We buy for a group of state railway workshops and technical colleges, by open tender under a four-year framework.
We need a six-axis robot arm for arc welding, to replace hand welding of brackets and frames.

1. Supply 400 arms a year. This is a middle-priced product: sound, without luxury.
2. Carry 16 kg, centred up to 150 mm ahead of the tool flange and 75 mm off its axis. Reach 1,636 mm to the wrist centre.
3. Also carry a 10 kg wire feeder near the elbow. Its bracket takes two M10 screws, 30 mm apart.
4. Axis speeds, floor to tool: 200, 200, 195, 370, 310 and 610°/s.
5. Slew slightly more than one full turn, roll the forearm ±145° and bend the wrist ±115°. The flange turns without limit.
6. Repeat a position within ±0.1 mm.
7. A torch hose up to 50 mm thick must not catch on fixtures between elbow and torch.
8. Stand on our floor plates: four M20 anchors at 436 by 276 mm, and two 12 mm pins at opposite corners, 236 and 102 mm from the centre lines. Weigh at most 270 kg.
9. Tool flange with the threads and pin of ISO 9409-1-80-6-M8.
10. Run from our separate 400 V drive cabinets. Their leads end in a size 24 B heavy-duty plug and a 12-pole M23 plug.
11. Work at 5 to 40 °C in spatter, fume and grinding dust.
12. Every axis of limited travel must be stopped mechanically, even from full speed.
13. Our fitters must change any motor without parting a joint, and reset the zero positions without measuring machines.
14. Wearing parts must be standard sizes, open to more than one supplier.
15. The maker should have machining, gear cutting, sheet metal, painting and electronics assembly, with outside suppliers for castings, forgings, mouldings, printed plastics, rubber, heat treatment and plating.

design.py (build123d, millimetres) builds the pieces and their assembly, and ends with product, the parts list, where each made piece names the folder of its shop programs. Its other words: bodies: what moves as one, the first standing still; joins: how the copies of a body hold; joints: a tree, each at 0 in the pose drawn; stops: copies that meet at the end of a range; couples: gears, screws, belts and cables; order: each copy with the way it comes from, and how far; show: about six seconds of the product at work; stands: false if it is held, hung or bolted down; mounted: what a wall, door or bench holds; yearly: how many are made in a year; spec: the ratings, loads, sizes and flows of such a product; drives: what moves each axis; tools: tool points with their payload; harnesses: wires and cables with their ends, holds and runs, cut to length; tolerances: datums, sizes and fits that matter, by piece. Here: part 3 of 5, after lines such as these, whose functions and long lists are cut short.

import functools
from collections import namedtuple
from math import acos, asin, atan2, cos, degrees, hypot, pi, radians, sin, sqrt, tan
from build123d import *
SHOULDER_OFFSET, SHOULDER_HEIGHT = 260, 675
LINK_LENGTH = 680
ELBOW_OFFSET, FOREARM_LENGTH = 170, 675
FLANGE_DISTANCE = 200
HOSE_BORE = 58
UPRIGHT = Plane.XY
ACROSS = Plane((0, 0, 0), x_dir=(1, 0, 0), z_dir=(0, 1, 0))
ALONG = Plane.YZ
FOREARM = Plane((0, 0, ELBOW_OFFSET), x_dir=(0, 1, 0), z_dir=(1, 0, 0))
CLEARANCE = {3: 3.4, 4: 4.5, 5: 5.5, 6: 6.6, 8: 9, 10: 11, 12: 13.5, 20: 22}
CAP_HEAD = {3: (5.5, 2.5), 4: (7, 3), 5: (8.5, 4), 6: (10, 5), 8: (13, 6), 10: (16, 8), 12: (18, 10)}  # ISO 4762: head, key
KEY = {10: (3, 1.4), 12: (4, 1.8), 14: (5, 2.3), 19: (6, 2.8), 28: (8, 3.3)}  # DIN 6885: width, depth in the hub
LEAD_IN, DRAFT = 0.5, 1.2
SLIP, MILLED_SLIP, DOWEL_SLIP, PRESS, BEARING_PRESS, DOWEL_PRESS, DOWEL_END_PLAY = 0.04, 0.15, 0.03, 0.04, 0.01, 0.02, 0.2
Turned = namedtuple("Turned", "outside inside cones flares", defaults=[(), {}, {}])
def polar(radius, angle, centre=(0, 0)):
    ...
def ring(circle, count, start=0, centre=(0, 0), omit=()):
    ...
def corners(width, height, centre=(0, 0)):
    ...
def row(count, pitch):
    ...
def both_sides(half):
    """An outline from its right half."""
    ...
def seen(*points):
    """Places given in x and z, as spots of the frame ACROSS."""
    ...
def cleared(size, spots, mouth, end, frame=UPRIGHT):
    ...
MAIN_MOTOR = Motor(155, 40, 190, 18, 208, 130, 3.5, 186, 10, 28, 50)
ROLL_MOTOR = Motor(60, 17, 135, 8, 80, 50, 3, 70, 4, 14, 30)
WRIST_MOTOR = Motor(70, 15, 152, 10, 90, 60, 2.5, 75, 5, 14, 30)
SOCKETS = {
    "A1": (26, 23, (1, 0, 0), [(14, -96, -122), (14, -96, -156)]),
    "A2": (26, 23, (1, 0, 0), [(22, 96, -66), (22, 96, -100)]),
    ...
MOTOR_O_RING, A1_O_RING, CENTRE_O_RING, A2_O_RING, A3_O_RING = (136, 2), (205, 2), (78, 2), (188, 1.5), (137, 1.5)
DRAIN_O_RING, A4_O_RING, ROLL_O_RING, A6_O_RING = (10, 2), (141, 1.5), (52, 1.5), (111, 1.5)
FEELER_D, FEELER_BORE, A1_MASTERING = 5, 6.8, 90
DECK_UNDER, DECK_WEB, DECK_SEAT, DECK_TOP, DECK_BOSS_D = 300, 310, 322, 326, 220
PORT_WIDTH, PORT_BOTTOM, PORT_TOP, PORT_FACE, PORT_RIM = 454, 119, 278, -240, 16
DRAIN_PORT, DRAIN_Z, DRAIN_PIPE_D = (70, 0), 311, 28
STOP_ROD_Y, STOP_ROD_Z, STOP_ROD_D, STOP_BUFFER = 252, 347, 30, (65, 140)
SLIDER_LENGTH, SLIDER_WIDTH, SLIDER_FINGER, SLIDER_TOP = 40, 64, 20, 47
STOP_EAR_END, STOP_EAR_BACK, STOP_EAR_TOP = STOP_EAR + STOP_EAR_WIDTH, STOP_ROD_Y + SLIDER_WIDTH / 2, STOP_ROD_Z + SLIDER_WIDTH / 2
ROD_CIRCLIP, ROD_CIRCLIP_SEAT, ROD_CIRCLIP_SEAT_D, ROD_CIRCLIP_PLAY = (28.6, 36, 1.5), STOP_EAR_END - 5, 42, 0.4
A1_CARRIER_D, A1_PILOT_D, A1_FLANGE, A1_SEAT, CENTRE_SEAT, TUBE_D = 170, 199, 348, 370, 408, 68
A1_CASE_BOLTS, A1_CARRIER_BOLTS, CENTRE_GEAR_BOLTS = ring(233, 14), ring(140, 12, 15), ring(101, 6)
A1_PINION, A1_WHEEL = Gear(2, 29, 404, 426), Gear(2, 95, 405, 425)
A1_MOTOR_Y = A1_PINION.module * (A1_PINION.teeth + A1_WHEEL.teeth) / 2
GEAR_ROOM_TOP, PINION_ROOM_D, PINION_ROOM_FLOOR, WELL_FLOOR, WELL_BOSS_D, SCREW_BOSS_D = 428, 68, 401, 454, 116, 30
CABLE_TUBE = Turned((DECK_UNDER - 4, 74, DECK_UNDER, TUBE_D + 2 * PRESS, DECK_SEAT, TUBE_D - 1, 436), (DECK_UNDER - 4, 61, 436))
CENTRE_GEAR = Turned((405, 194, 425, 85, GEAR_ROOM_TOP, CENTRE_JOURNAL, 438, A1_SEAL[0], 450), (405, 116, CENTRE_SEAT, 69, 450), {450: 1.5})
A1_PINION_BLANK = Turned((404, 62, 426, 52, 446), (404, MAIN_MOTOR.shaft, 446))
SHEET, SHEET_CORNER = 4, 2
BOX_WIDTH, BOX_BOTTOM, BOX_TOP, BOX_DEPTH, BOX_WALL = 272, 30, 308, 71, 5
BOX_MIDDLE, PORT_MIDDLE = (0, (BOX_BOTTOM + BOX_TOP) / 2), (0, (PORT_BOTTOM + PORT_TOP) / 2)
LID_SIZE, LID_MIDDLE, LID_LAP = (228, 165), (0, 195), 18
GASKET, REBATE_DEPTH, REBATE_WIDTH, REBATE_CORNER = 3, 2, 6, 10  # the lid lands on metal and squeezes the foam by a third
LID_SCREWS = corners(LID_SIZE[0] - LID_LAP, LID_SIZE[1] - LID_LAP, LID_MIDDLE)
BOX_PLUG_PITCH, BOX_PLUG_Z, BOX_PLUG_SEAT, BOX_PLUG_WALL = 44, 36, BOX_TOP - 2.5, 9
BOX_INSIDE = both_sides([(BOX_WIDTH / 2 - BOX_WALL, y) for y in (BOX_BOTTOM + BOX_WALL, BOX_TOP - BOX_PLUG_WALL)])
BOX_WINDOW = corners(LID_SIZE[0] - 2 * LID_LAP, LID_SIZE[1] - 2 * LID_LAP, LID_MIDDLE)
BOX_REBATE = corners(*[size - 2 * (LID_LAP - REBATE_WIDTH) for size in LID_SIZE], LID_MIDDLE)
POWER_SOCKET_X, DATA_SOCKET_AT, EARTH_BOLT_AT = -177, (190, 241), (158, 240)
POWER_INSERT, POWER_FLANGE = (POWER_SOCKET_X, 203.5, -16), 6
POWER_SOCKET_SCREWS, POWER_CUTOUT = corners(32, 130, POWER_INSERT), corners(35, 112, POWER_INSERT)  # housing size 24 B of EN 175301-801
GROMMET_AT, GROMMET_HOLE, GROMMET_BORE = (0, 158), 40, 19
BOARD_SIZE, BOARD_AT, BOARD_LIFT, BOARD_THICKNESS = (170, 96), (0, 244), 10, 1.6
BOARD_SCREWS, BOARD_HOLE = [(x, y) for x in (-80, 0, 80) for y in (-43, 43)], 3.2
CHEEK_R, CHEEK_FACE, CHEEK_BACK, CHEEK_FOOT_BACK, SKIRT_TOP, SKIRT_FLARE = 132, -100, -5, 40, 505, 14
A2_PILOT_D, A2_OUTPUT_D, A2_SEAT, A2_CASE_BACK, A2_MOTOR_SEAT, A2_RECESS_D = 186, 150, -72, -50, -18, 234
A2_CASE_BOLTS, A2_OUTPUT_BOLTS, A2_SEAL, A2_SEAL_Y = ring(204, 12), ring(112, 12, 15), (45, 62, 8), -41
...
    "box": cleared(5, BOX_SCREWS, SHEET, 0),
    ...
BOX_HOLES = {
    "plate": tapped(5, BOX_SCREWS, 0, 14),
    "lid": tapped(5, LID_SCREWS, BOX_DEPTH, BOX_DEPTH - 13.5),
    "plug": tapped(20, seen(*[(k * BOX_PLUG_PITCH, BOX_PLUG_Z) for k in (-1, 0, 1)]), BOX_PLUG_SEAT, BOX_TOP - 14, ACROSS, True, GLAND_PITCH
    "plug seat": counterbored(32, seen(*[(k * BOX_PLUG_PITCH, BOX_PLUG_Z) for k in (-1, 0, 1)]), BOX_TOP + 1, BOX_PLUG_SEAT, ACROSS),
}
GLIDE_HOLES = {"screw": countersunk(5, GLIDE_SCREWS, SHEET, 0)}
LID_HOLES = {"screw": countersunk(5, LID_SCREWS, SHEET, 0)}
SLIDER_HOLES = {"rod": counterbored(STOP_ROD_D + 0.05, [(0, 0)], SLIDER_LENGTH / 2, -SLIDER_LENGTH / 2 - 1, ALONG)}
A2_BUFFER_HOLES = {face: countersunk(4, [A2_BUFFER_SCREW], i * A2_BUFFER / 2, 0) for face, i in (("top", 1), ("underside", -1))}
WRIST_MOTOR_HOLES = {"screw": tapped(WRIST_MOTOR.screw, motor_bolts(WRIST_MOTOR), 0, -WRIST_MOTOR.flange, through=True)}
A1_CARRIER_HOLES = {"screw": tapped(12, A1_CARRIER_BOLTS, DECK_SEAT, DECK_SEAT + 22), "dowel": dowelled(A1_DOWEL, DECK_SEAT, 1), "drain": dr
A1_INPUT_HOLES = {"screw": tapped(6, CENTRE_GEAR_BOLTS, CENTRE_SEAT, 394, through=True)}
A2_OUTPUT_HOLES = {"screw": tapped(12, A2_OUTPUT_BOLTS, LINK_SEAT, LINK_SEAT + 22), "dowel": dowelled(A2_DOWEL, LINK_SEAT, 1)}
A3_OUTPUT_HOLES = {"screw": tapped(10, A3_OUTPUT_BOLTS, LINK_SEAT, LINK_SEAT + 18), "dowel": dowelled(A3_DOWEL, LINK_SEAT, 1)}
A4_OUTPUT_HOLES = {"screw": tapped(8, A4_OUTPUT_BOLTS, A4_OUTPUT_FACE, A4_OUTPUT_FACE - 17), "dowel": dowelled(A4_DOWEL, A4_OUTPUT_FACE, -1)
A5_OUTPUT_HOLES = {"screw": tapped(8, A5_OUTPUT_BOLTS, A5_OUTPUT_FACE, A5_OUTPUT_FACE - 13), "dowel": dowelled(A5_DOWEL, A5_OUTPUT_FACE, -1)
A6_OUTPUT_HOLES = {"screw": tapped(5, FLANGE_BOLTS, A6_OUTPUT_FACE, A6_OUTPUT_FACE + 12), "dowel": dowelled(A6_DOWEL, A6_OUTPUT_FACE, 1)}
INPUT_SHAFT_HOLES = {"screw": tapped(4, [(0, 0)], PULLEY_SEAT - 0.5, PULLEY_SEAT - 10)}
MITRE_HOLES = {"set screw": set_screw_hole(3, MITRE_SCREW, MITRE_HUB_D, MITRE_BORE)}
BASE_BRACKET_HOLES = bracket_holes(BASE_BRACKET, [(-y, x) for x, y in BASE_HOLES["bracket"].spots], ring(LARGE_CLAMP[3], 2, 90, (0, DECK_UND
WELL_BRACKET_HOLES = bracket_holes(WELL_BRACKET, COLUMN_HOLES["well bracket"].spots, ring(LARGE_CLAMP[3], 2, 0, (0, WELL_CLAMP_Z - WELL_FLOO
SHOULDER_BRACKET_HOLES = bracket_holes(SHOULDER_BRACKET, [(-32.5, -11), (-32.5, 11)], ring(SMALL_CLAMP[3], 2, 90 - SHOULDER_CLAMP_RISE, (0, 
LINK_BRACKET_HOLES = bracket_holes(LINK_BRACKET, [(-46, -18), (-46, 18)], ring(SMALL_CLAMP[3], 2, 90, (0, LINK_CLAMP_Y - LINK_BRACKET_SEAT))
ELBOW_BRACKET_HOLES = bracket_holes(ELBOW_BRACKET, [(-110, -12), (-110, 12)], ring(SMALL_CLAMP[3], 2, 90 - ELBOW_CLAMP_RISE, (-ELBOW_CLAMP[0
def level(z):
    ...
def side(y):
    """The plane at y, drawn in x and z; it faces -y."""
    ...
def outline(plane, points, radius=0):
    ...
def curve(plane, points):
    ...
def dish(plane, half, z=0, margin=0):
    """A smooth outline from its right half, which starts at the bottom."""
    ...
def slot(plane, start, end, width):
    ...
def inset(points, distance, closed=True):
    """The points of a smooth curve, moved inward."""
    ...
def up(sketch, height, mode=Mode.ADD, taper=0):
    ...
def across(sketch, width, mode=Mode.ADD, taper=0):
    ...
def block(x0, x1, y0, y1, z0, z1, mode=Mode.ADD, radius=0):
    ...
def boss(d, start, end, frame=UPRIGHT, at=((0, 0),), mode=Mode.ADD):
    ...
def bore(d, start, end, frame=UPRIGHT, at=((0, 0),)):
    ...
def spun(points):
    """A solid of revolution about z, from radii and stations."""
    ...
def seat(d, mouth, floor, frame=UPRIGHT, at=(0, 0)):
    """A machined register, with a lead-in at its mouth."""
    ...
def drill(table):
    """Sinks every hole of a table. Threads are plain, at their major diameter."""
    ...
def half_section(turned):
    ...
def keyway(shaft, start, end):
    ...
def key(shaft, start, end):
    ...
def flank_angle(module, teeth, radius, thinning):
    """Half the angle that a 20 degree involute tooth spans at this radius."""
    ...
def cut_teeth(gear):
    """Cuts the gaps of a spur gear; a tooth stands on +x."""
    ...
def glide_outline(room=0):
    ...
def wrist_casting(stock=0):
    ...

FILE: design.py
def make_wrist_body():
    x, z = WRIST_MOTOR_AT
    with BuildPart() as cuts:
        # The cover's seat, and slots in which the motor slides to tension its belt
        across(curve(side(-FORK_OUTER - 25), inset(COVER_OUTLINE, -2.5)), 25)
        for (a, b), width in (((x, z), WRIST_MOTOR.pilot), *[(spot, CLEARANCE[5]) for spot in motor_bolts(WRIST_MOTOR, (x, z))]):
            across(slot(side(-FORK_OUTER), (a - BELT_TAKE_UP, b), (a + BELT_SLACKEN, b), width), FORK_OUTER - MOTOR_WALL)
    with BuildPart() as wrist:
        add(wrist_casting())
        add([cuts.part, Rot(180, 0, 0) * cuts.part], mode=Mode.SUBTRACT)
        seat(A4_SPIGOT_D, WRIST_BACK, A4_OUTPUT_FACE - FOREARM_LENGTH, ALONG)
        bore(WRIST_SEAT_D, WRIST_SEAT, WRIST_FLANGE, ALONG)
        seat(A5_PILOT_D, -FORK_OUTER, -FORK_INNER, ACROSS)
        seat(A5_BEARING[1], FORK_OUTER, FORK_OUTER - A5_BEARING[2] - A5_FLOAT, ACROSS)
        bore(A5_BEARING[1] - 6, FORK_INNER, FORK_OUTER, ACROSS)
        across(slot(side(-FORK_OUTER), *ZERO_MARK), ZERO_SLOT[1], Mode.SUBTRACT)
        drill(WRIST_HOLES)
    return wrist.part


def cover_body(wall, stock):
    """The side cover's outside, or with a wall the room in it: drafted, with a broken edge, a sloped tail and a sloped nose."""
    face, ((x0, y0), (x1, y1)) = COVER_FACE - wall, COVER_TAIL
    tail = Plane(Pos(x0, y0, face) * Rot(0, 0, degrees(atan2(y1 - y0, x1 - x0))) * Rot(COVER_TAIL_SLOPE, 0, 0))
    with BuildPart() as body:
        loft([curve(level(z), inset(COVER_OUTLINE, wall + margin)) for z, margin in ((FORK_OUTER - stock, -stock / (face - 12 - FORK_OUTER)), (face - 12, 1), (face, COVER_EDGE))], ruled=True)
        extrude(outline(tail, corners(400, 200)), 30, dir=tail.z_dir, mode=Mode.SUBTRACT)
        add(Pos(*COVER_NOSE) * spun([(0, face - COVER_NOSE_DROP), (2 * COVER_NOSE_R, face + COVER_NOSE_DROP), (0, face + COVER_NOSE_DROP)]), mode=Mode.SUBTRACT)
    return body.part


def cover_outside(stock=0):
    with BuildPart() as cover:
        add(cover_body(0, stock))
        up(outline(level(COVER_FACE - COVER_PANEL_DEPTH), COVER_PANEL, 2), COVER_PANEL_DEPTH, Mode.SUBTRACT, -5)
    return cover.part


def cover_room(stock=0):
    rim = FORK_OUTER - stock
    post = spun([(0, rim), (5, rim), (6, COVER_SEAT - 9), (COVER_WELL_D / 2 + 2, COVER_SEAT - 3), (COVER_WELL_D / 2 + 3, COVER_FACE), (0, COVER_FACE)])
    with BuildPart() as room:
        add(cover_body(COVER_WALL, stock))
        add([Pos(*spot) * post for spot in COVER_SCREWS], mode=Mode.SUBTRACT)
        up(outline(level(COVER_FACE - COVER_WALL - 1), inset(COVER_PANEL, -4), 4), 2, Mode.SUBTRACT, -10)
    return room.part


def make_side_cover():
    with BuildPart() as cover:
        add(cover_outside())
        add(cover_room(), mode=Mode.SUBTRACT)
        # The rim clears the upper motor strap and its screws wherever the belt is set
        up(slot(level(FORK_OUTER), *COVER_RELIEF_ENDS, COVER_RELIEF), COVER_RELIEF_DEPTH, Mode.SUBTRACT)
        drill(COVER_HOLES)
    return cover.part


def swing_casting(stock=0):
    root, crest = (w / 2 for w in SWING_RIB)
    with BuildPart() as arm:
        up(outline(level(HEAD_BACK - HEAD_SHOULDER), both_sides([(SWING_R, SWING_INNER), (SWING_R, SWING_WEB - 5), (SWING_R - 6, SWING_WEB)])), HEAD_SHOULDER - HEAD_BACK)
        up(outline(level(HEAD_FACE - stock), both_sides([(root, SWING_WEB - 1), (root - 1, SWING_OUTER - 8), (crest, SWING_OUTER)])), stock - HEAD_FACE)
        up(outline(level(HEAD_FACE - stock), both_sides(RIB_FOOT)), RIB_FOOT_TOP + stock - HEAD_FACE)
        boss(2 * SWING_R, SWING_INNER, SWING_OUTER + stock, ACROSS)
    with BuildPart() as swing:
        boss(HEAD_D, HEAD_FACE - stock, HEAD_BACK)
        fillet(swing.edges().sort_by(Axis.Z)[-1], HEAD_SHOULDER)
        add([arm.part, Rot(0, 0, 180) * arm.part])
        boss(HEAD_PLUG_BOSS_D, RING_ROOM_FLOOR, HEAD_BACK, at=HEAD_PLUGS)
        boss(A6_BULGE[0], HEAD_FACE - stock, A6_BULGE[1], at=[(0, A6_POCKET_Y)])
        bore(HOSE_BORE - 2 * stock, HEAD_FACE - stock, HEAD_BACK)
        bore(RING_ROOM_D - 2 * stock, HEAD_FACE - stock, RING_ROOM_FLOOR - stock)
        bore(BEVEL_ROOM_D - 2 * stock, SWING_INNER, SWING_OUTER + stock, ACROSS)
    return swing.part


def make_swing_housing():
    with BuildPart() as swing:
        add(swing_casting())
        seat(A5_OUTPUT_D, -SWING_OUTER, A5_OUTPUT_FACE, ACROSS)
        seat(BEVEL_ROOM_D, SWING_OUTER, SWING_INNER, ACROSS)
        seat(A6_PILOT_D, HEAD_FACE, A6_PILOT_FLOOR)
        seat(SLEEVE_SEAL[1], RING_ROOM_FLOOR, SLEEVE_SEAL_Z)
        bore(SLEEVE_SEAL[0] + 1, SLEEVE_SEAL_Z, SLEEVE_END + 0.5)
        up(slot(level(A6_POCKET_END), (0, 0), (0, A6_POCKET_Y), A6_POCKET_D), RING_ROOM_FLOOR - A6_POCKET_END, Mode.SUBTRACT)
        bore(NECK_CIRCLIP[0], NECK_CIRCLIP_Z, NECK_CIRCLIP_Z + NECK_CIRCLIP[1] + 0.1, at=[(0, NECK_Y)])
        drill(SWING_HOLES)
    return swing.part


def box_outside(stock=0):
    with BuildPart() as box:
        up(outline(level(0), corners(BOX_WIDTH, BOX_TOP - BOX_BOTTOM, BOX_MIDDLE), 4), BOX_DEPTH + stock, taper=DRAFT)
        if stock:
            extrude(box.faces().sort_by(Axis.Z)[0], stock)
    return box.part


def box_room(stock=0):
    under = BOX_DEPTH - BOX_WALL
    with BuildPart() as room:
        up(outline(level(-BOX_WALL), BOX_INSIDE, 34), BOX_DEPTH, taper=DRAFT)
        add([Pos(*spot) * spun([(0, under - 14), (6, under - 14), (7.5, under), (0, under)]) for spot in LID_SCREWS], mode=Mode.SUBTRACT)
        up(outline(level(under), BOX_WINDOW, 8), BOX_WALL + stock, taper=3)
    return room.part


def make_connector_box():
    with BuildPart() as box:
        add(box_outside())
        add(box_room(), mode=Mode.SUBTRACT)
        up(outline(level(BOX_DEPTH - REBATE_DEPTH), BOX_REBATE, REBATE_CORNER), REBATE_DEPTH, Mode.SUBTRACT)
        drill(BOX_HOLES)
    return box.part


# ================================================================ turned and milled pieces
def make_cable_tube():
    with BuildPart() as tube:
        revolve(half_section(CABLE_TUBE), Axis.Z)
    return tube.part


def make_centre_gear():
    with BuildPart() as gear:
        revolve(half_section(CENTRE_GEAR), Axis.Z)
        drill(CENTRE_GEAR_HOLES)
        cut_teeth(A1_WHEEL)
    return gear.part


def make_a1_pinion():
    with BuildPart() as pinion:
        revolve(half_section(A1_PINION_BLANK), Axis.Z)
        keyway(MAIN_MOTOR.shaft, *A1_PINION_BLANK.inside[::2])
        drill(A1_PINION_HOLES)
        cut_teeth(A1_PINION)
    return pinion.part


def make_stop_slider():
    with BuildPart() as slider:
        Box(SLIDER_LENGTH, SLIDER_WIDTH, SLIDER_WIDTH)
        up(outline(level(0), corners(SLIDER_FINGER, SLIDER_WIDTH)), SLIDER_TOP)
        drill(SLIDER_HOLES)
    return slider.part


def make_a2_buffer():
    with BuildPart() as buffer:
        extrude(outline(UPRIGHT, [*[(r, 0) for r in A2_STOP_RADII], *[(r, crush_length(r)) for r in A2_STOP_RADII[::-1]]]), A2_BUFFER / 2, both=True)
        drill(A2_BUFFER_HOLES)
    return buffer.part


def make_a2_motor_flange():
    with BuildPart() as flange:
        revolve(half_section(A2_MOTOR_FLANGE), Axis.Z)
        drill(A2_FLANGE_HOLES)
    return flange.part


def make_gear_case():
    with BuildPart() as case:
        revolve(half_section(GEAR_CASE), Axis.Z)
        up(outline(level(ELBOW_FRONT - 4), corners(ROLL_MOTOR.size + 6, ROLL_MOTOR.size + 6, (0, -A4_MOTOR_DROP)), 5), 4, Mode.SUBTRACT)
        seat(ROLL_MOTOR.pilot, ELBOW_FRONT, A4_PINION.end + 3.5, at=(0, -A4_MOTOR_DROP))
        drill(GEAR_CASE_HOLES)
    return case.part


def make_barrel_ring():
    with BuildPart() as barrel:
        revolve(half_section(BARREL_RING), Axis.Z)
        drill(BARREL_RING_HOLES)
        with BuildSketch(level(BARREL_END)):
            with BuildLine(mode=Mode.PRIVATE):
                track = CenterArc((0, 0), A4_STOP_R, -A4_STOP_ANGLE, 2 * A4_STOP_ANGLE)
            SlotArc(track, A4_GROOVE_WIDTH)
        extrude(amount=-A4_GROOVE_DEPTH, mode=Mode.SUBTRACT)
    return barrel.part


def make_a4_pinion():
    with BuildPart() as pinion:
        revolve(half_section(A4_PINION_BLANK), Axis.Z)
        keyway(ROLL_MOTOR.shaft, *A4_PINION_BLANK.inside[::2])
        drill(A4_PINION_HOLES)
        cut_teeth(A4_PINION)
    return pinion.part


def make_a4_gear():
    with BuildPart() as gear:
        revolve(half_section(A4_WHEEL_BLANK), Axis.Z)
        cut_teeth(A4_WHEEL)
    return gear.part


def make_hose_liner():
    with BuildPart() as liner:
        revolve(half_section(LINER), Axis.Z)
    return liner.part


def make_hose_tube():
    with BuildPart() as tube:
        boss(HOSE_TUBE_D, 0, HOSE_TUBE_LENGTH)
        chamfer(tube.edges().filter_by(GeomType.CIRCLE), LEAD_IN)
        bore(HOSE_BORE, 0, HOSE_TUBE_LENGTH)
        drill(HOSE_TUBE_HOLES)
    return tube.part


def make_hose_bush():
    with BuildPart() as bush:
        revolve(half_section(HOSE_BUSH), Axis.Z)
        # Slits leave the bead on sprung fingers
        with BuildSketch(level(BUSH_SLIT_ROOT)):
            with PolarLocations(HOSE_BUSH_D / 2, BUSH_FINGERS):
                Rectangle(HOSE_BUSH_D - HOSE_BORE, BUSH_SLIT)
        extrude(amount=HOSE_BUSH.outside[-1] - BUSH_SLIT_ROOT, mode=Mode.SUBTRACT)
    return bush.part


def cable_grooves(y, z):
    """Two grooves along x with flared ends, half a millimetre under their braided cables."""
    for (_, aside), d in zip(KEEPER_GROOVES, WRIST_CABLES):
        r, half = (d + BRAID) / 2 - 0.25, KEEPER_SIZE[0] / 2
        add(Pos(0, y + aside, z) * ALONG.location * spun([(0, -half), (r + 1, -half), (r, 5 - half), (r, half - 5), (r + 1, half), (0, half)]), mode=Mode.SUBTRACT)


def make_hose_guide():
    (d, length), r = GUIDE_RING, HOSE_BORE / 2
    with BuildPart() as guide:
        boss(d, 0, length)
        for i in (1, -1):
            up(outline(level(0), [(i * x, i * y) for x, y in GUIDE_HALF], 4), GUIDE_THICKNESS)
        up(outline(level(0), corners(*KEEPER_SIZE, (0, TWIN_CLAMP_Z)), 3), KEEPER_SEAT)
        cable_grooves(TWIN_CLAMP_Z, KEEPER_SEAT)
        seat(GUIDE_SOCKET[0], 0, GUIDE_SOCKET[1])
        # The pip of a springy finger drops into the hole of the tube, and takes it round with the wrist
        width, reach = CATCH_FINGER
        for _, y in row(2, width + 1.5):
            block(0, d, y - 0.75, y + 0.75, 0, reach, Mode.SUBTRACT)
        tip, pip = HOSE_TUBE_D / 2 - CATCH_DEPTH, CATCH_HOLE / 2 - CATCH_DEPTH
        add(Pos(0, 0, GUIDE_SOCKET[1] - HOSE_TUBE_PLAY - CATCH_EDGE) * ALONG.location * spun([(0, tip), (pip, tip), (pip + 2, tip + 2), (0, tip + 2)]))
        add(spun([(0, 0), (r, 0), (r, length - 8), (r + 3, length), (0, length)]), mode=Mode.SUBTRACT)
        drill(GUIDE_HOLES)
    return guide.part


def make_cable_saddle():
    (length, width), (d, web), (flats, depth) = SADDLE_SIZE, SADDLE_EYE, SADDLE_NUT
    with BuildPart() as eye:
        with BuildSketch(Plane.XZ):
            with BuildLine():
                ThreePointArc((d / 2 + 1.5, -web / 2), (d / 2, 0), (d / 2 + 1.5, web / 2))
                Polyline((d / 2 + 1.5, web / 2), (0, web / 2), (0, -web / 2), (d / 2 + 1.5, -web / 2))
            make_face()
        revolve(axis=Axis.Z)
    with BuildPart() as saddle:
        up(outline(level(SADDLE_SPAN[0]), corners(web, width), 2), SADDLE_SPAN[1] - SADDLE_SPAN[0])
        up(outline(level(SADDLE_SPAN[1]), corners(length, width), 3), SADDLE_SPAN[2] - SADDLE_SPAN[1])
        bore(HOSE_TUBE_D + 3, -length, length, ALONG)
        add([ALONG.location * Pos(*polar(CABLE_R + 1, 90 + angle)) * eye.part for angle in CABLE_ANGLES], mode=Mode.SUBTRACT)
        # The nuts slide in from both ends
        bore(CLEARANCE[4], SADDLE_NUT_SEAT - 8, SADDLE_SPAN[2], at=SADDLE_SCREWS)
        for _, y in SADDLE_SCREWS:
            block(-flats / 2 - 0.15, flats / 2 + 0.15, *sorted((0.8 * y, 2 * y)), SADDLE_NUT_SEAT - depth - 0.3, SADDLE_NUT_SEAT, Mode.SUBTRACT)
    return saddle.part


def make_cable_keeper():
    with BuildPart() as keeper:
        up(outline(level(0), corners(*KEEPER_SIZE), 3), KEEPER_HEIGHT)
        for z in (0, KEEPER_HEIGHT):
            cable_grooves(0, z)
        bore(CLEARANCE[6], 0, KEEPER_HEIGHT)
    return keeper.part


def strap_outline():
    return slot(level(0), *STRAP_SCREWS, STRAP_WIDTH)


def make_motor_strap():
    with BuildPart() as strap:
        up(strap_outline(), STRAP_THICKNESS)
        bore(CLEARANCE[WRIST_MOTOR.screw], 0, STRAP_THICKNESS, at=STRAP_SCREWS)
    return strap.part


def groove_side(d):
    """One side of an HTD 5M groove on +x: its bottom, both ends of its flank, and where the round of the tip meets the rim."""
    bottom = d / 2 - GROOVE_DEPTH
    centre, between = bottom + GROOVE_ROOT_R, GROOVE_ROOT_R + GROOVE_TIP_R
    flank = sqrt((d / 2 - GROOVE_TIP_R) ** 2 - (between - centre * sin(radians(GROOVE_FLANK))) ** 2) - centre * cos(radians(GROOVE_FLANK))
    low = polar(GROOVE_ROOT_R, 90 + GROOVE_FLANK, (centre, 0))
    high = polar(flank, GROOVE_FLANK, low)
    x, y = polar(GROOVE_TIP_R, 90 + GROOVE_FLANK, high)
    return (bottom, 0), low, high, polar(d / 2, degrees(atan2(y, x)))


def cut_grooves(count, d, start, end):
    bottom, low, high, rim = groove_side(d)
    with BuildSketch(level(start), mode=Mode.PRIVATE) as groove:
        with BuildLine():
            Line(low, high)
            RadiusArc(high, rim, -GROOVE_TIP_R)
            Line(rim, (d, 0))
            mirror(about=Plane.XZ)
            ThreePointArc(low, bottom, (low[0], -low[1]))
        make_face()
    tool = extrude(groove.sketch, end - start, dir=(0, 0, 1), mode=Mode.PRIVATE)
    add([Rot(0, 0, 360 * k / count) * tool for k in range(count)], mode=Mode.SUBTRACT)


def make_motor_pulley():
    with BuildPart() as pulley:
        revolve(half_section(MOTOR_PULLEY), Axis.Z)
        keyway(WRIST_MOTOR.shaft, *MOTOR_PULLEY.inside[::2])
        drill(MOTOR_PULLEY_HOLES)
        cut_grooves(SMALL_TEETH, SMALL_PULLEY_D, *MOTOR_PULLEY.outside[4::2])
    return pulley.part


def axis_pulley(blank, teeth):
    with BuildPart() as pulley:
        revolve(half_section(blank), Axis.Z)
        keyway(INPUT_SHAFT_D, PULLEY_HUB, PULLEY_SEAT)
        cut_grooves(teeth, blank.outside[3], *blank.outside[2:5:2])
    return pulley.part


def make_a5_pulley():
    return axis_pulley(A5_PULLEY, LARGE_TEETH)


def make_a6_pulley():
    return axis_pulley(A6_PULLEY, SMALL_TEETH)

def make_trunnion():
    with BuildPart() as trunnion:
        revolve(half_section(TRUNNION), Axis.Z)
        drill(TRUNNION_HOLES)
    return trunnion.part


def parallel_key(shaft, start, end):
    """A round-ended key on +x of its shaft."""
    width = KEY[shaft][0]
    with BuildPart() as steel:
        extrude(slot(ALONG.offset(key_top(shaft)), (0, start + width / 2), (0, end - width / 2), width), -width)
    return steel.part


def make_neck_shaft():
    groove, _, clip = PINION_CLIP
    with BuildPart() as shaft:
        revolve(half_section(NECK_SHAFT), Axis.Z)
        add([Rot(180, 0, 0) * parallel_key(MITRE_BORE, *ends) for ends in (MITRE_KEY, PINION_KEY)], mode=Mode.SUBTRACT)
        add(Pos(0, 0, A6_PINION.start - clip - 0.05) * plain_ring(groove, MITRE_BORE, clip + 0.05), mode=Mode.SUBTRACT)
    return shaft.part


def make_mitre_shaft():
    with BuildPart() as shaft:
        revolve(half_section(MITRE_SHAFT), Axis.Z)
        add([Pos(0, 0, NECK_Y) * parallel_key(MITRE_BORE, *MITRE_KEY), parallel_key(INPUT_SHAFT_D, *PULLEY_KEY)], mode=Mode.SUBTRACT)
        drill(INPUT_SHAFT_HOLES)
    return shaft.part


def make_a6_pinion():
    with BuildPart() as pinion:
        revolve(half_section(A6_PINION_BLANK), Axis.Z)
        keyway(MITRE_BORE, *A6_PINION_BLANK.inside[::2])
        cut_teeth(A6_PINION)
    return pinion.part


def make_a6_gear():
    with BuildPart() as gear:
        revolve(half_section(A6_WHEEL_BLANK), Axis.Z)
        cut_teeth(A6_WHEEL)
    return gear.part


def zero_slot(face):
    up(slot(level(face), polar(ZERO_SLOT_R, ZERO_SLOT_ANGLE), polar(HEAD_D, ZERO_SLOT_ANGLE), ZERO_SLOT[0]), ZERO_SLOT[1], Mode.SUBTRACT)


def make_retainer():
    with BuildPart() as retainer:
        revolve(half_section(RETAINER), Axis.Z)
        for x, y in RETAINER_RECESSES:
            up(slot(level(RETAINER_FACE), (x, y), (1.2 * x, 1.2 * y), RECESS_WIDTH), RETAINER_SEAT - RETAINER_FACE, Mode.SUBTRACT)
        drill(RETAINER_HOLES)
        zero_slot(RETAINER_FACE)
    return retainer.part


def make_tool_flange():
    with BuildPart() as flange:
        revolve(half_section(TOOL_FLANGE), Axis.Z)
        drill(TOOL_FLANGE_HOLES)
        zero_slot(-FLANGE_DISTANCE)
    return flange.part


# ================================================================ moulded caps, sheet metal and the board
def hub_cap(half, seat_d):
    r, ledge, tip, reach = CAP_BORE / 2 - 0.2, -CAP_LIFT - CAP_LEDGE, -CAP_SPIGOT, seat_d / 2 - 1
    with BuildPart() as spigot:
        add(spun([(0, 1), (r, 1), (r, ledge + 0.2), (r + 0.7, ledge - 0.5), (r + 0.7, ledge - 1.5), (r - 0.4, tip), (0, tip)]))
        up(outline(level(tip), corners(CAP_FLATS, CAP_FLATS)), 1 - tip, Mode.INTERSECT)
    with BuildPart() as cap:
        # A plate with draft on its underside, along the mould's slides
        up(dish(level(0), half, margin=1.2), CAP_THICKNESS)
        for i in (-1, 1):
            extrude(outline(Plane.XZ, [(i * CAP_SLIT / 2, 0), (i * LINK_HUB_R, 0), (i * LINK_HUB_R, 1.5)]), LINK_HUB_R, both=True, mode=Mode.SUBTRACT)
        # A notch to pry it off by
        up(outline(level(0), corners(CAP_NOTCH[0], 2 * CAP_NOTCH[1], half[0]), 2), CAP_THICKNESS, Mode.SUBTRACT)
        # A slit spigot, whose barbs catch behind the ledge on ramps of 45 degrees
        add(spigot.part)
        add(cap_hollow(), mode=Mode.SUBTRACT)
        for turn in (0, 90):
            extrude(outline(Plane.XZ.rotated((0, 0, turn)), both_sides(CAP_SLIT_SIDE)), CAP_BORE, both=True, mode=Mode.SUBTRACT)
        # A cross of ribs rests on the machined seat, out to the rim
        root, end = (width / 2 for width in CAP_RIB)
        for turn in (0, 90):
            up(outline(level(2).rotated((0, 0, turn)), both_sides([(0, -root), (reach, -end), (reach, end), (0, root)])), -2 - CAP_LIFT - CAP_SEAT_DEPTH)
    return cap.part


def cap_hollow():
    return spun([(0, 0), (CAP_BORE / 2 - 2.1, 0), (CAP_BORE / 2 - 1.7, -CAP_SPIGOT), (0, -CAP_SPIGOT)])


def make_shoulder_cap():
    return hub_cap(LOWER_DISH, CAP_SEATS[0])


def make_elbow_cap():
    return hub_cap(UPPER_DISH, CAP_SEATS[1])


def strip_turns(strip):
    """The heading of each leg of a bent strip, and the angle of each bend."""
    headings = [degrees(atan2(b[1] - a[1], b[0] - a[0])) for a, b in zip(strip.path, strip.path[1:])]
    return headings, [b - a for a, b in zip(headings, headings[1:])]


def bent_strip(strip, holes):
    headings, turns = strip_turns(strip)
    upper = [polar(strip.thickness / cos(radians(turn / 2)), heading + 90 + turn / 2, point) for point, heading, turn in zip(strip.path, [headings[0], *headings], [0, *turns, 0])]
    with BuildPart() as bracket:
        with BuildSketch(side(-strip.width / 2)) as section:
            Polygon(*strip.path, *upper[::-1], align=None)
            for below, above, turn in zip(strip.path[1:], upper[1:], turns):
                for corner, outer in ((below, turn > 0), (above, turn < 0)):
                    fillet(section.vertices().sort_by_distance((*corner, 0))[0], strip.radius + strip.thickness * outer)
        extrude(amount=strip.width, dir=(0, 1, 0))
        drill(holes)
    return bracket.part


def make_base_bracket():
    return bent_strip(BASE_BRACKET, BASE_BRACKET_HOLES)


def make_well_bracket():
    return bent_strip(WELL_BRACKET, WELL_BRACKET_HOLES)


def make_shoulder_bracket():
    return bent_strip(SHOULDER_BRACKET, SHOULDER_BRACKET_HOLES)


def make_link_bracket():
    return bent_strip(LINK_BRACKET, LINK_BRACKET_HOLES)


def make_elbow_bracket():
    return bent_strip(ELBOW_BRACKET, ELBOW_BRACKET_HOLES)


def plate_outline():
    box, wing = BOX_WIDTH / 2, PORT_WIDTH / 2
    return both_sides([(box, BOX_BOTTOM), (box, PORT_BOTTOM), (wing, PORT_BOTTOM), (wing, PORT_TOP), (box, PORT_TOP), (box, BOX_TOP)])


def make_interface_plate():
    with BuildPart() as plate:
        up(outline(level(0), plate_outline(), SHEET_CORNER), SHEET)
        up(outline(level(0), POWER_CUTOUT, SHEET_CORNER), SHEET, Mode.SUBTRACT)
        bore(GROMMET_HOLE, 0, SHEET, at=[GROMMET_AT])
        drill(INTERFACE_HOLES)
    return plate.part


def make_glide_sheet():
    with BuildPart() as sheet:
        up(glide_outline(), SHEET)
        drill(GLIDE_HOLES)
    return sheet.part


def make_box_lid():
    with BuildPart() as lid:
        up(outline(level(0), corners(*LID_SIZE, LID_MIDDLE), SHEET_CORNER), SHEET)
        drill(LID_HOLES)
    return lid.part


def make_lid_gasket():
    with BuildPart() as gasket:
        up(outline(level(0), BOX_REBATE, REBATE_CORNER), GASKET)
        up(outline(level(0), BOX_WINDOW, 8), GASKET, Mode.SUBTRACT)
    return gasket.part


def make_resolver_board():
    with BuildPart() as board:
        up(outline(level(0), corners(*BOARD_SIZE)), BOARD_THICKNESS)
        bore(BOARD_HOLE, 0, BOARD_THICKNESS, at=BOARD_SCREWS)
    return board.part


# ================================================================ bought parts, drawn simply to their sizes
def steps(*sizes):
    """Radii and stations along plain stepped diameters."""
    return [(d / 2, z) for k, d in enumerate(sizes[1::2]) for z in (sizes[2 * k], sizes[2 * k + 2])]


def sleeve(outside, inside=None, holes=None):
    with BuildPart() as part:
        add(spun([(0, outside[0]), *steps(*outside), (0, outside[-1])]))
        if inside:
            add(spun([(0, inside[0]), *steps(*inside), (0, inside[-1])]), mode=Mode.SUBTRACT)
        drill(holes or {})
    return part.part


def hexagon(z, flats):
    return outline(level(z), ring(flats / cos(radians(30)), 6))


@functools.cache
def cap_screw(size, length):
    head, flats = CAP_HEAD[size]
    with BuildPart() as screw:
        add(spun([(0, -length), (0.38 * size, -length), (size / 2, 0.12 * size - length), (size / 2, 0), (head / 2, 0), (head / 2, 0.9 * size), (head / 2 - 0.08 * size, size), (0, size)]))
        up(hexagon(0.45 * size, flats), size, Mode.SUBTRACT)
    return screw.part


@functools.cache
def button_screw(size, length):
    head = 1.75 * size if size > 5 else 1.9 * size
    with BuildPart() as screw:
        add(spun([(0, -length), (size / 2, -length), (size / 2, 0), (head / 2, 0), (head / 2, 0.08 * size), (0.45 * head, 0.22 * size), (0.21 * head, 0.55 * size), (0, 0.55 * size)]))
        up(hexagon(0.22 * size, 0.6 * size), size, Mode.SUBTRACT)
    return screw.part


@functools.cache
def sunk_screw(size, length):
    with BuildPart() as screw:
        add(spun([(0, -length), (size / 2, -length), (size / 2, -0.62 * size), (1.12 * size, 0), (0, 0)]))
        up(hexagon(-0.44 * size, 0.6 * size), size, Mode.SUBTRACT)
    return screw.part


@functools.cache
def set_screw(size, length):
    with BuildPart() as screw:
        add(spun([(0, -length), (0.38 * size, -length), (size / 2, 0.12 * size - length), (size / 2, 0), (0, 0)]))
        up(hexagon(-size / 2, size / 2), size, Mode.SUBTRACT)
    return screw.part


@functools.cache
def hex_part(flats, height, size, length=0, tapped_depth=0):
    """A hexagon on z = 0 with a stud below or a thread in it: bolt, plug, spacer or nut."""
    with BuildPart() as part:
        up(hexagon(0, flats), height)
        if length:
            boss(size, -length, 0)
        if tapped_depth:
            bore(size, height - tapped_depth, height)
    return part.part


@functools.cache
def stud_part(d, height, size, length, flats=0):
    """A round head on a stud: buffer or screw plug."""
    with BuildPart() as part:
        add(sleeve((-length, size, 0, d, height)))
        chamfer(part.edges().sort_by(Axis.Z)[-1], 1)
        if flats:
            up(hexagon(height - 3, flats), 3, Mode.SUBTRACT)
    return part.part


def gauge_cartridge(head, body, reach):
    """The threaded body guides the feeler. A spring holds it back, clear of the other link, until the gauge is screwed on."""
    with BuildPart() as cartridge:
        add(stud_part(head, 10, 8, body, 5))
        add(spun([(0, -reach), (FEELER_D / 2, FEELER_D / 2 - reach), (FEELER_D / 2, 0), (0, 0)]))
    return cartridge.part


def dowel_pin(dowel):
    """A diamond pin: the two lands of its head clock the flange, and leave the centring to the pilot."""
    r, head, half, edge = dowel.d / 2, (dowel.d - DOWEL_SLIP) / 2, dowel.length / 2, dowel.d / 10
    shank = (dowel.shank + DOWEL_PRESS) / 2 if dowel.shank else r
    with BuildPart() as pin:
        add(spun([(0, 0), (head, 0), (head, half - 2 * edge), (head - edge, half), (0, half)]))
        up(outline(level(0), both_sides([(edge, -r), (r - edge, 0), (edge, r)])), half, Mode.INTERSECT)
        add(spun([(0, -half), (shank - edge, -half), (shank, edge - half), (shank, 0), (0, 0)]))
    return pin.part


def stop_pin(d, length):
    with BuildPart() as pin:
        revolve(half_section(Turned((-length, d + DOWEL_PRESS, 0))), Axis.Z)
    return pin.part


def stop_rod():
    groove, _, clip = ROD_CIRCLIP
    with BuildPart() as rod:
        boss(STOP_ROD_D - SLIP, 0, STOP_EAR_END)
        add(Pos(0, 0, ROD_CIRCLIP_SEAT + ROD_CIRCLIP_PLAY) * plain_ring(groove, STOP_ROD_D, clip + 0.1), mode=Mode.SUBTRACT)
        mirror(about=UPRIGHT)
    return rod.part


def open_ring(inside, outside, thickness, gap):
    """A retaining ring, open toward +x."""
    with BuildPart() as clip:
        add(plain_ring(inside, outside, thickness))
        block(0, outside, -gap / 2, gap / 2, 0, thickness, Mode.SUBTRACT)
    return clip.part


@functools.cache
def plain_ring(inside, outside, width):
    return sleeve((0, outside, width), (0, inside, width))


def ring_parting(inside, outside, width, gap):
    """Where a ball bearing is split into its two pieces; the balls of a thin-section bearing are drawn as a band on its inner ring."""
    land, band = (inside + share * (outside - inside) + 2 * gap for share in (0.32, 0.65))
    return (0, land, 0.3 * width - gap, band, 0.7 * width + gap, land, width) if inside > 0.75 * outside else (0, land, width)


def inner_ring(inside, outside, width):
    return sleeve(ring_parting(inside, outside, width, 0), (0, inside, width))


def outer_ring(inside, outside, width):
    return sleeve((0, outside, width), ring_parting(inside, outside, width, 0.05))


def lip_seal(shaft, outside, width):
    a, b = shaft / 2, outside / 2
    return spun([(a + 0.8, 0), (b, 0), (b, width), (b - 1.2, width), (b - 1.2, 1.5), (a + 2, 1.5), (a + 1.6, width - 1), (a, width - 1), (a, width - 2)])


@functools.cache
def o_ring(inside, cord):
    with BuildPart() as seal:
        Torus((inside + cord) / 2, cord / 2)
    return seal.part


def o_ring_groove(inside, cord, face, way, at=(0, 0)):
    """A face groove that squeezes the cord by a fifth."""
    add(Pos(*at, min(face, face + way * 0.8 * cord)) * plain_ring(inside - 0.1 * cord, inside + 2.5 * cord, 0.8 * cord), mode=Mode.SUBTRACT)


def rotor_steps(motor, gap):
    """Resolver, brake disc, magnet core and shaft of a servo motor, from the back."""
    n, d, shaft = motor.length, motor.size, motor.shaft + gap / 5
    return (-0.94 * n - gap, 0.3 * d + 2 * gap, -0.85 * n + gap, shaft, -0.72 * n - gap, 0.65 * d + 2 * gap, -0.68 * n + gap, shaft, -0.58 * n - gap, 0.55 * d + 2 * gap, -0.14 * n + gap, shaft)


@functools.cache
def motor_rotor(motor):
    with BuildPart() as rotor:
        add(sleeve((*rotor_steps(motor, 0), motor.shaft_length)))
        key(motor.shaft, 6.5, motor.shaft_length - 1)
    return rotor.part


@functools.cache
def motor_stator(motor, axis):
    half, back, (d, plug, way, mouths) = motor.size / 2, -motor.length, SOCKETS[axis]
    with BuildPart() as stator:
        up(outline(level(-motor.flange), corners(motor.size, motor.size)), motor.flange)
        boss(motor.rim, -motor.flange, 0, mode=Mode.INTERSECT)
        boss(motor.pilot - SLIP, 0, motor.pilot_height)
        if motor is WRIST_MOTOR:
            # Square body with fluted corners and a faceted end; the sockets stand on its side
            across(outline(side(-half), both_sides([(half, -motor.flange), (half, back + 6), (11, back)])), motor.size)
            bore(2 * motor.corner, back, -motor.flange, at=corners(motor.size - 2, motor.size - 2))
            block(half - 1, half + 5, -29, 29, back + 5, back + 29)
            for x, y, z in mouths:
                boss(d - 4, half, x, ALONG, [(y, z - 13)])
                boss(d, z - 26, z, at=[(x, y)])
                bore(plug, z - 1.5, z, at=[(x, y)])
            drill(WRIST_MOTOR_HOLES)
        else:
            flat = half - motor.corner
            up(outline(level(back), both_sides([(flat, -half), (half, -flat), (half, flat), (flat, half)])), motor.length - motor.flange)
            for x, y, z in mouths:
                boss(d, -d / 2, x, ALONG, [(y, z)])
                boss(d - 4, *((z, back + 1, UPRIGHT, [(0, y)]) if z < back else (half - 1 if y > 0 else 1 - half, y, ACROSS, seen((0, z)))))
                bore(plug, x - 1.5, x, ALONG, [(y, z)])
            drill({"screw": cleared(motor.screw, motor_bolts(motor), 0, -motor.flange)})
        if motor in (MAIN_MOTOR, ROLL_MOTOR):
            o_ring_groove(*(MOTOR_O_RING if motor is MAIN_MOTOR else ROLL_O_RING), 0, -1)
        add(sleeve((*rotor_steps(motor, 0.5), motor.pilot_height)), mode=Mode.SUBTRACT)
    return stator.part


def a1_reducer_case():
    with BuildPart() as case:
        add(sleeve((DECK_TOP + 2, A1_PILOT_D, A1_FLANGE, 250, A1_SEAT, A1_PILOT_D - MILLED_SLIP, 386), (DECK_TOP + 2, A1_CARRIER_D + 2, 336, 184.1, 378, A1_CARRIER_D + 2, 386)))
        drill({"screw": cleared(10, A1_CASE_BOLTS, A1_FLANGE, A1_SEAT)})
        o_ring_groove(*A1_O_RING, A1_SEAT, -1)
    return case.part


def a1_reducer_carrier():
    with BuildPart() as carrier:
        add(sleeve((DECK_SEAT, A1_CARRIER_D - SLIP, 336.1, 184, 377.9, A1_CARRIER_D, 386), (DECK_SEAT, 71, 360, 84.1, 386), A1_CARRIER_HOLES))
        o_ring_groove(*DRAIN_O_RING, DECK_SEAT, 1, DRAIN_PORT)
    return carrier.part


def a1_reducer_input():
    with BuildPart() as shaft:
        add(sleeve((360.1, 84, 394, 116 - SLIP, CENTRE_SEAT), (360.1, 71, CENTRE_SEAT), A1_INPUT_HOLES))
        o_ring_groove(*CENTRE_O_RING, CENTRE_SEAT, -1)
    return shaft.part


def a2_reducer_case():
    with BuildPart() as case:
        add(sleeve((A2_LIP + 1, A2_PILOT_D - MILLED_SLIP, A2_SEAT, 221, A2_CASE_BACK, A2_PILOT_D - SLIP, -43), (A2_LIP + 1, A2_OUTPUT_D + 2, -84, 168.1, -52, A2_OUTPUT_D + 2, -43)))
        drill({"screw": cleared(10, A2_CASE_BOLTS, A2_CASE_BACK, A2_SEAT)})
        o_ring_groove(*A2_O_RING, A2_CASE_BACK, -1)
    return case.part


def a2_reducer_output():
    return sleeve((LINK_SEAT, A2_OUTPUT_D - SLIP, -83.9, 168, -52.1, A2_OUTPUT_D, -44), (-114, 22.1, -72, 48, -44), A2_OUTPUT_HOLES)


def a3_reducer_case():
    with BuildPart() as case:
        add(sleeve((-117, 134, A3_FLANGE, 159, A3_SEAT, A3_PILOT_D - SLIP, -60), (-117, A3_OUTPUT_D + 2, -110, 126.1, -68, A3_OUTPUT_D + 2, -60)))
        drill({"screw": cleared(6, A3_CASE_BOLTS, A3_FLANGE, A3_SEAT)})
        o_ring_groove(*A3_O_RING, A3_SEAT, -1)
    return case.part


def a3_reducer_output():
    return sleeve((LINK_SEAT, A3_OUTPUT_D - SLIP, -109.9, 126, -68.1, A3_OUTPUT_D, -61), (-116, 16.1, -78, 35, -61), A3_OUTPUT_HOLES)


def seal_cone(d, end, drop):
    """Turns the end of a seal's track to a cone, which leads the lip on."""
    add(spun([(d / 2, end - 2 * drop), (d / 2, end), (d / 2 - drop, end)]), mode=Mode.SUBTRACT)


def input_gear(motor, hub, tip, length, holes):
    """The keyed input gear that comes with a cycloidal reducer, in the motor's frame; its set screw lies on the dry side of the lip seal."""
    with BuildPart() as gear:
        add(sleeve((6, hub, motor.shaft_length + 2, tip, length), (6, motor.shaft, motor.shaft_length), holes))
        seal_cone(hub, motor.shaft_length + 2, 2)
        keyway(motor.shaft, 6, motor.shaft_length)
    return gear.part


def a4_reducer_case():
    with BuildPart() as case:
        add(sleeve((187, A4_PILOT_D - SLIP, BARREL_SEAM, A4_CASE_D - SLIP, A4_CASE_FRONT), (187, 95.1, 200, 130, 215, 154.1, 242, A4_PILOT_D + 2, A4_CASE_FRONT)))
        drill({"screw": cleared(6, A4_CASE_BOLTS, A4_CASE_FRONT, BARREL_SEAM)})
        o_ring_groove(*A4_O_RING, BARREL_SEAM, 1)
    return case.part


def a4_reducer_output():
    track_end = WRIST_BACK + FOREARM_LENGTH - 0.5
    with BuildPart() as output:
        add(sleeve((201, 128, 215.1, 154, 241.9, A4_SEAL[0], track_end, A4_SPIGOT_D - SLIP, A4_OUTPUT_FACE), (201, 125, 240, A4_SLEEVE_D + 0.1, LINER_SEAL_X, LINER_SEAL[1], A4_OUTPUT_FACE), A4_OUTPUT_HOLES))
        seal_cone(A4_SEAL[0], track_end, 3.5)
    return output.part


def a4_wave_generator():
    """Its hollow shaft runs on through the output, and stands on the anvil while the gear is pressed in."""
    return sleeve((A4_WHEEL.end, 95, 200.1, 124, 218, A4_SLEEVE_D, A4_SLEEVE_END), (A4_WHEEL.end, A4_HUB_D, 183, LINER_D + 2, A4_SLEEVE_END))


def a5_reducer_case():
    return sleeve((-97, A5_PILOT_D, A5_FLANGE, 119, -FORK_OUTER, A5_PILOT_D - SLIP, -71), (-97, 16.1, -93, 88.1, -74, A5_OUTPUT_D + 2, -71), {"screw": cleared(5, A5_CASE_BOLTS, A5_FLANGE, -FORK_OUTER)})


def a5_reducer_output():
    return sleeve((-92.9, 88, -74.1, A5_OUTPUT_D - SLIP, A5_OUTPUT_FACE), (-92.9, 80, -82), A5_OUTPUT_HOLES)


def a5_wave_generator():
    """With the keyed shaft that takes the pulley."""
    with BuildPart() as shaft:
        add(sleeve((82.1, 79, 92.9, 16, PULLEY_HUB, INPUT_SHAFT_D, PULLEY_SEAT - 0.5), None, INPUT_SHAFT_HOLES))
        add(parallel_key(INPUT_SHAFT_D, *PULLEY_KEY))
    return shaft.part


def a6_reducer_case():
    with BuildPart() as case:
        add(sleeve((-185, A6_NOSE_D - SLIP, A6_FLANGE, HEAD_D, HEAD_FACE, A6_PILOT_D - SLIP, -143, 88, -139), (-185, A6_OUTPUT_D + 2, -182, 98.1, -172, A6_OUTPUT_D + 2, -145, 75.1, -139)))
        chamfer(case.edges().filter_by(GeomType.CIRCLE).group_by(SortBy.RADIUS)[-1], LEAD_IN)
        drill({"screw": cleared(5, RETAINER_BOLTS, A6_FLANGE, HEAD_FACE)})
        o_ring_groove(*A6_O_RING, HEAD_FACE, -1)
    return case.part


def a6_reducer_output():
    """Flexspline and flange, with the sleeve that lines the hose bore."""
    with BuildPart() as output:
        add(sleeve((A6_OUTPUT_FACE, A6_OUTPUT_D - SLIP, -181.9, 98, -172.1, A6_OUTPUT_D, -147, SLEEVE_SEAL[0], SLEEVE_END), (A6_OUTPUT_FACE, HOSE_BORE, SLEEVE_END), A6_OUTPUT_HOLES))
        add(Pos(0, 0, -171) * plain_ring(SLEEVE_SEAL[0], A6_OUTPUT_D - 2, 24), mode=Mode.SUBTRACT)
        seal_cone(SLEEVE_SEAL[0], SLEEVE_END, 1.5)
    return output.part


def a6_wave_generator():
    return sleeve((-159, 89, -146, 75, A6_WHEEL.start), (-159, SLEEVE_SEAL[0] + 1.5, -147, A6_HUB_D, A6_WHEEL.start))

@functools.cache
def mitre_gear():
    """Straight mitre gear with the apex of its pitch cone at the origin; a tooth stands on +x."""
    r, virtual = MITRE_MODULE * MITRE_TEETH / 2, MITRE_TEETH * sqrt(2)
    cone = r * sqrt(2)
    toe, on_back = 1 - MITRE_FACE / cone, lambda rise, scale=1: (scale * (r + rise / sqrt(2)), scale * (r - rise / sqrt(2)))
    flank = [polar(cone + k * MITRE_MODULE, 180 / virtual - flank_angle(MITRE_MODULE, virtual, cone + k * MITRE_MODULE, MITRE_THINNING)) for k in (-1.25, -0.8, -0.4, 0, 0.4, 0.8, 1.25)]
    gap = [(x - cone, i * y) for i, side_ in ((1, flank), (-1, flank[::-1])) for x, y in side_]
    tool = Solid.make_loft([Wire.make_polygon([(on_back(rise, s)[0], y * s, on_back(rise, s)[1]) for rise, y in gap]) for s in (toe - 0.05, 1.05)], True)
    with BuildPart() as gear:
        front, heel = on_back(-1.6 * MITRE_MODULE, toe), on_back(-2 * MITRE_MODULE)
        add(spun([(MITRE_BORE / 2, front[1]), front, on_back(MITRE_MODULE, toe), on_back(MITRE_MODULE), heel, (MITRE_HUB_D / 2, heel[1]), (MITRE_HUB_D / 2, MITRE_MOUNT), (MITRE_BORE / 2, MITRE_MOUNT)]))
        add([Rot(0, 0, 360 * (k + 0.5) / MITRE_TEETH) * tool for k in range(MITRE_TEETH)], mode=Mode.SUBTRACT)
        keyway(MITRE_BORE, 0, MITRE_MOUNT)
        drill(MITRE_HOLES)
    return gear.part


def toothed_belt(pulley_d):
    def loop(extra):
        small, large = SMALL_PULLEY_D / 2 + extra, pulley_d / 2 + extra
        heading, spread = degrees(atan2(WRIST_MOTOR_AT[1], WRIST_MOTOR_AT[0])), degrees(acos((large - small) / hypot(*WRIST_MOTOR_AT)))
        with BuildSketch(level(BELT_FROM)) as sketch:
            with BuildLine():
                CenterArc((0, 0), large, heading + spread, 360 - 2 * spread)
                CenterArc(WRIST_MOTOR_AT, small, heading - spread, 2 * spread)
                for angle in (heading + spread, heading - spread):
                    Line(polar(large, angle), polar(small, angle, WRIST_MOTOR_AT))
            make_face()
        return sketch.sketch

    with BuildPart() as belt:
        up(loop(BELT_BACK), BELT_WIDTH)
        up(loop(0), BELT_WIDTH, Mode.SUBTRACT)
    return belt.part


@functools.cache
def clamp_half(clamp):
    """Half a cable clamp, split at z = 0; the cable runs along x."""
    d, length, height, pitch = clamp
    with BuildPart() as half:
        up(outline(level(0), corners(CLAMP_WIDTH, length), 4), height / 2)
        bore(d, -CLAMP_WIDTH, CLAMP_WIDTH, ALONG)
        bore(CLEARANCE[6], 0, height, at=ring(pitch, 2, 90))
        bore(10.5, CLAMP_GRIP - height / 2, height, at=ring(pitch, 2, 90))
    return half.part


@functools.cache
def twin_clamp_half():
    """Half a clamp for two cables, split at z = 0; they run along x."""
    length, height, pitch = TWIN_CLAMP
    with BuildPart() as half:
        up(outline(level(0), corners(CLAMP_WIDTH, length), 3), height / 2)
        bore(TWIN_CLAMP_BORE, -CLAMP_WIDTH, CLAMP_WIDTH, ALONG, ring(pitch, 2))
        bore(CLEARANCE[6], 0, height)
        bore(10.5, TWIN_CLAMP_GRIP - height / 2, height)
    return half.part


def entry_frame():
    """Split frame whose rubber inserts grip four cables."""
    length, width, height = ENTRY_FRAME
    with BuildPart() as frame:
        up(outline(level(0), corners(length, width), 4), height)
        for spot, d in zip(ENTRY_BORES, (*WRIST_CABLES, *WRIST_CABLES[::-1])):
            bore(d - 0.2, 0, height, at=[spot])
        bore(CLEARANCE[5], 0, height, at=ring(ENTRY_SCREW_PITCH, 2))
    return frame.part


def power_socket():
    """Bulkhead housing of the motor connector, with its insert."""
    x = POWER_SOCKET_X
    with BuildPart() as socket:
        block(x - 22.5, x + 22.5, 128, 287, 0, POWER_FLANGE - 2, radius=2)
        block(x - 22.5, x + 22.5, 128, 278, 0, POWER_FLANGE, radius=2)
        block(x - 22.5, x + 22.5, 148, 259, POWER_FLANGE, 28, radius=2)
        block(x - 17, x + 17, 150, 257, -16, 0, radius=3)
        bore(CLEARANCE[4], 0, POWER_FLANGE, at=POWER_SOCKET_SCREWS)
    return socket.part


def power_hood():
    with BuildPart() as hood:
        extrude(outline(ALONG.offset(POWER_SOCKET_X - 22.5), [(148, 28), (259, 28), (259, 88), (250, 98), (148, 98)]), 45, dir=(1, 0, 0))
        add(Pos(POWER_SOCKET_X, 0, 68) * ACROSS.location * spun([(11, 101), (14, 101), (20, 107), (20, 148), (11, 148)]))
    return hood.part


def data_socket():
    with BuildPart() as socket:
        block(-13, 13, -13, 13, 0, 40, radius=6)
        boss(25, -37, 0, ACROSS, seen((0, 26)))
        bore(20, -37, -25, ACROSS, seen((0, 26)))
        boss(20, -10, 0)
    return socket.part


def grommet(hole, wall, bores):
    """Slit, to go over the cables once their plugs are through the wall. bores: diameter and y."""
    with BuildPart() as rubber:
        add(sleeve((-2, hole + 1.4, 0, hole, wall, hole + 4, wall + 2)))
        for d, y in bores:
            bore(d, -2, wall + 2, at=[(0, y)])
            block(0, hole, y - 0.05, y + 0.05, -2, wall + 2, Mode.SUBTRACT)
    return rubber.part


# ================================================================ places
def facing(origin, z_dir, x_dir=(1, 0, 0)):
    return Plane(origin, x_dir=x_dir, z_dir=z_dir).location


def screws(place, spots, station, head=1):
    """Places of screws that bear on this station, their heads toward +z or -z."""
    return [place * Pos(*spot, station) * Rot(0 if head > 0 else 180, 0, 0) for spot in spots]


def radial(station, tip, length):
    """The place of a set screw that comes in along -x and bears at this radius."""
    return Pos(tip + length, 0, station) * Rot(0, 90, 0)


def in_mesh(gear, toward, gap=False):
    """Turns a gear so that a tooth, or a gap, points this way."""
    return Rot(0, 0, toward + gap * 180 / gear.teeth)


def rising(angle):
    return (cos(radians(angle)), 0, sin(radians(angle)))


X, Y, Z, BACK, NEAR, DOWN = (1, 0, 0), (0, 1, 0), (0, 0, 1), (-1, 0, 0), (0, -1, 0), (0, 0, -1)
FLOOR = Location()
LINK = Pos(SHOULDER_OFFSET, 0, SHOULDER_HEIGHT)
ELBOW = LINK * Pos(0, 0, LINK_LENGTH)
WRIST = ELBOW * Pos(FOREARM_LENGTH, 0, ELBOW_OFFSET)
A2, A3, A4, A5 = LINK * ACROSS.location, ELBOW * ACROSS.location, ELBOW * FOREARM.location, WRIST * ACROSS.location
PORT = facing((0, PORT_FACE, 0), NEAR)
BOX = PORT * Pos(0, 0, SHEET)
BOARD = BOX * Pos(*BOARD_AT, BOARD_LIFT)
BOX_PLUGS = screws(BOX * ACROSS.location, BOX_HOLES["plug"].spots, BOX_PLUG_SEAT)
SLIDER = Pos(0, STOP_ROD_Y, STOP_ROD_Z)
A1_MOTOR = facing((0, A1_MOTOR_Y, WELL_FLOOR), DOWN)
A1_SHAFT = Pos(0, A1_MOTOR_Y, 0) * in_mesh(A1_PINION, -90)
A2_MOTOR = LINK * facing((0, A2_MOTOR_SEAT, 0), NEAR, BACK)
A3_MOTOR = ELBOW * facing((0, A3_MOTOR_SEAT, 0), NEAR)
A4_MOTOR = A4 * Pos(0, -A4_MOTOR_DROP, ELBOW_FRONT)
A4_SHAFT = A4 * Pos(0, -A4_MOTOR_DROP, 0) * in_mesh(A4_PINION, 90)
SIDES = [WRIST * Rot(turn, 0, 0) * facing((0, 0, 0), NEAR) for turn in (0, 180)]  # the belt sides of A5 and A6
WRIST_MOTORS = [place * Pos(*WRIST_MOTOR_AT, MOTOR_WALL) for place in SIDES]
NECK = WRIST * Pos(0, NECK_Y, 0) * Rot(0, 0, 90)
MITRE_TURN = A5 * Rot(0, 0, 90 + 180 / MITRE_TEETH)
MITRES = [NECK * Rot(180, 0, 0), MITRE_TURN * Pos(0, 0, NECK_Y)]
A6_SHAFT = WRIST * in_mesh(A6_WHEEL, 90)
KEYS = [*MITRES, MITRES[0] * Pos(0, 0, PINION_KEY[0] - MITRE_KEY[0])]
GUIDE = WRIST * ALONG.offset(GUIDE_LUG[1]).location
KEEPERS = [GUIDE * Pos(0, TWIN_CLAMP_Z, KEEPER_SEAT + k * KEEPER_HEIGHT) for k in range(2)]
A6_CLAMP = GUIDE * Pos(0, -TWIN_CLAMP_Z, GUIDE_THICKNESS + TWIN_CLAMP[1] / 2)
SADDLE = A5 * Pos(SADDLE_X, 0, 0)
ENTRY, ROLL_GROMMET = A3 * Pos(*seen(ENTRY_AT)[0], ELBOW_PAD), A3 * Pos(*seen(ROLL_GROMMET_AT)[0], ELBOW_HALF - ELBOW_WALL)
A2_BUFFERS = [LINK * facing((0, CHEEK_FACE - A2_BUFFER / 2, 0), (0, i, 0), rising(A2_STOP_ANGLE + i * A2_STOP_SPREAD)) for i in (-1, 1)]
LARGE_CLAMPS = [facing((0, -BASE_BRACKET.path[-1][0] - LARGE_CLAMP[2] / 2, BASE_CLAMP_Z), NEAR, BACK), facing((0, 0, WELL_CLAMP_Z), X, Z)]
SMALL_CLAMPS = [facing(SHOULDER_CLAMP, Y, rising(SHOULDER_CLAMP_RISE)), LINK * facing((0, LINK_CLAMP_Y, LINK_CLAMP_Z), X, Z), ELBOW * facing(ELBOW_CLAMP, Y, rising(ELBOW_CLAMP_RISE))]
CLAMP_SCREWS = [spot for places, clamp in ((LARGE_CLAMPS, LARGE_CLAMP), (SMALL_CLAMPS, SMALL_CLAMP)) for place in places for spot in screws(place, ring(clamp[3], 2, 90), CLAMP_GRIP - clamp[2] / 2)]
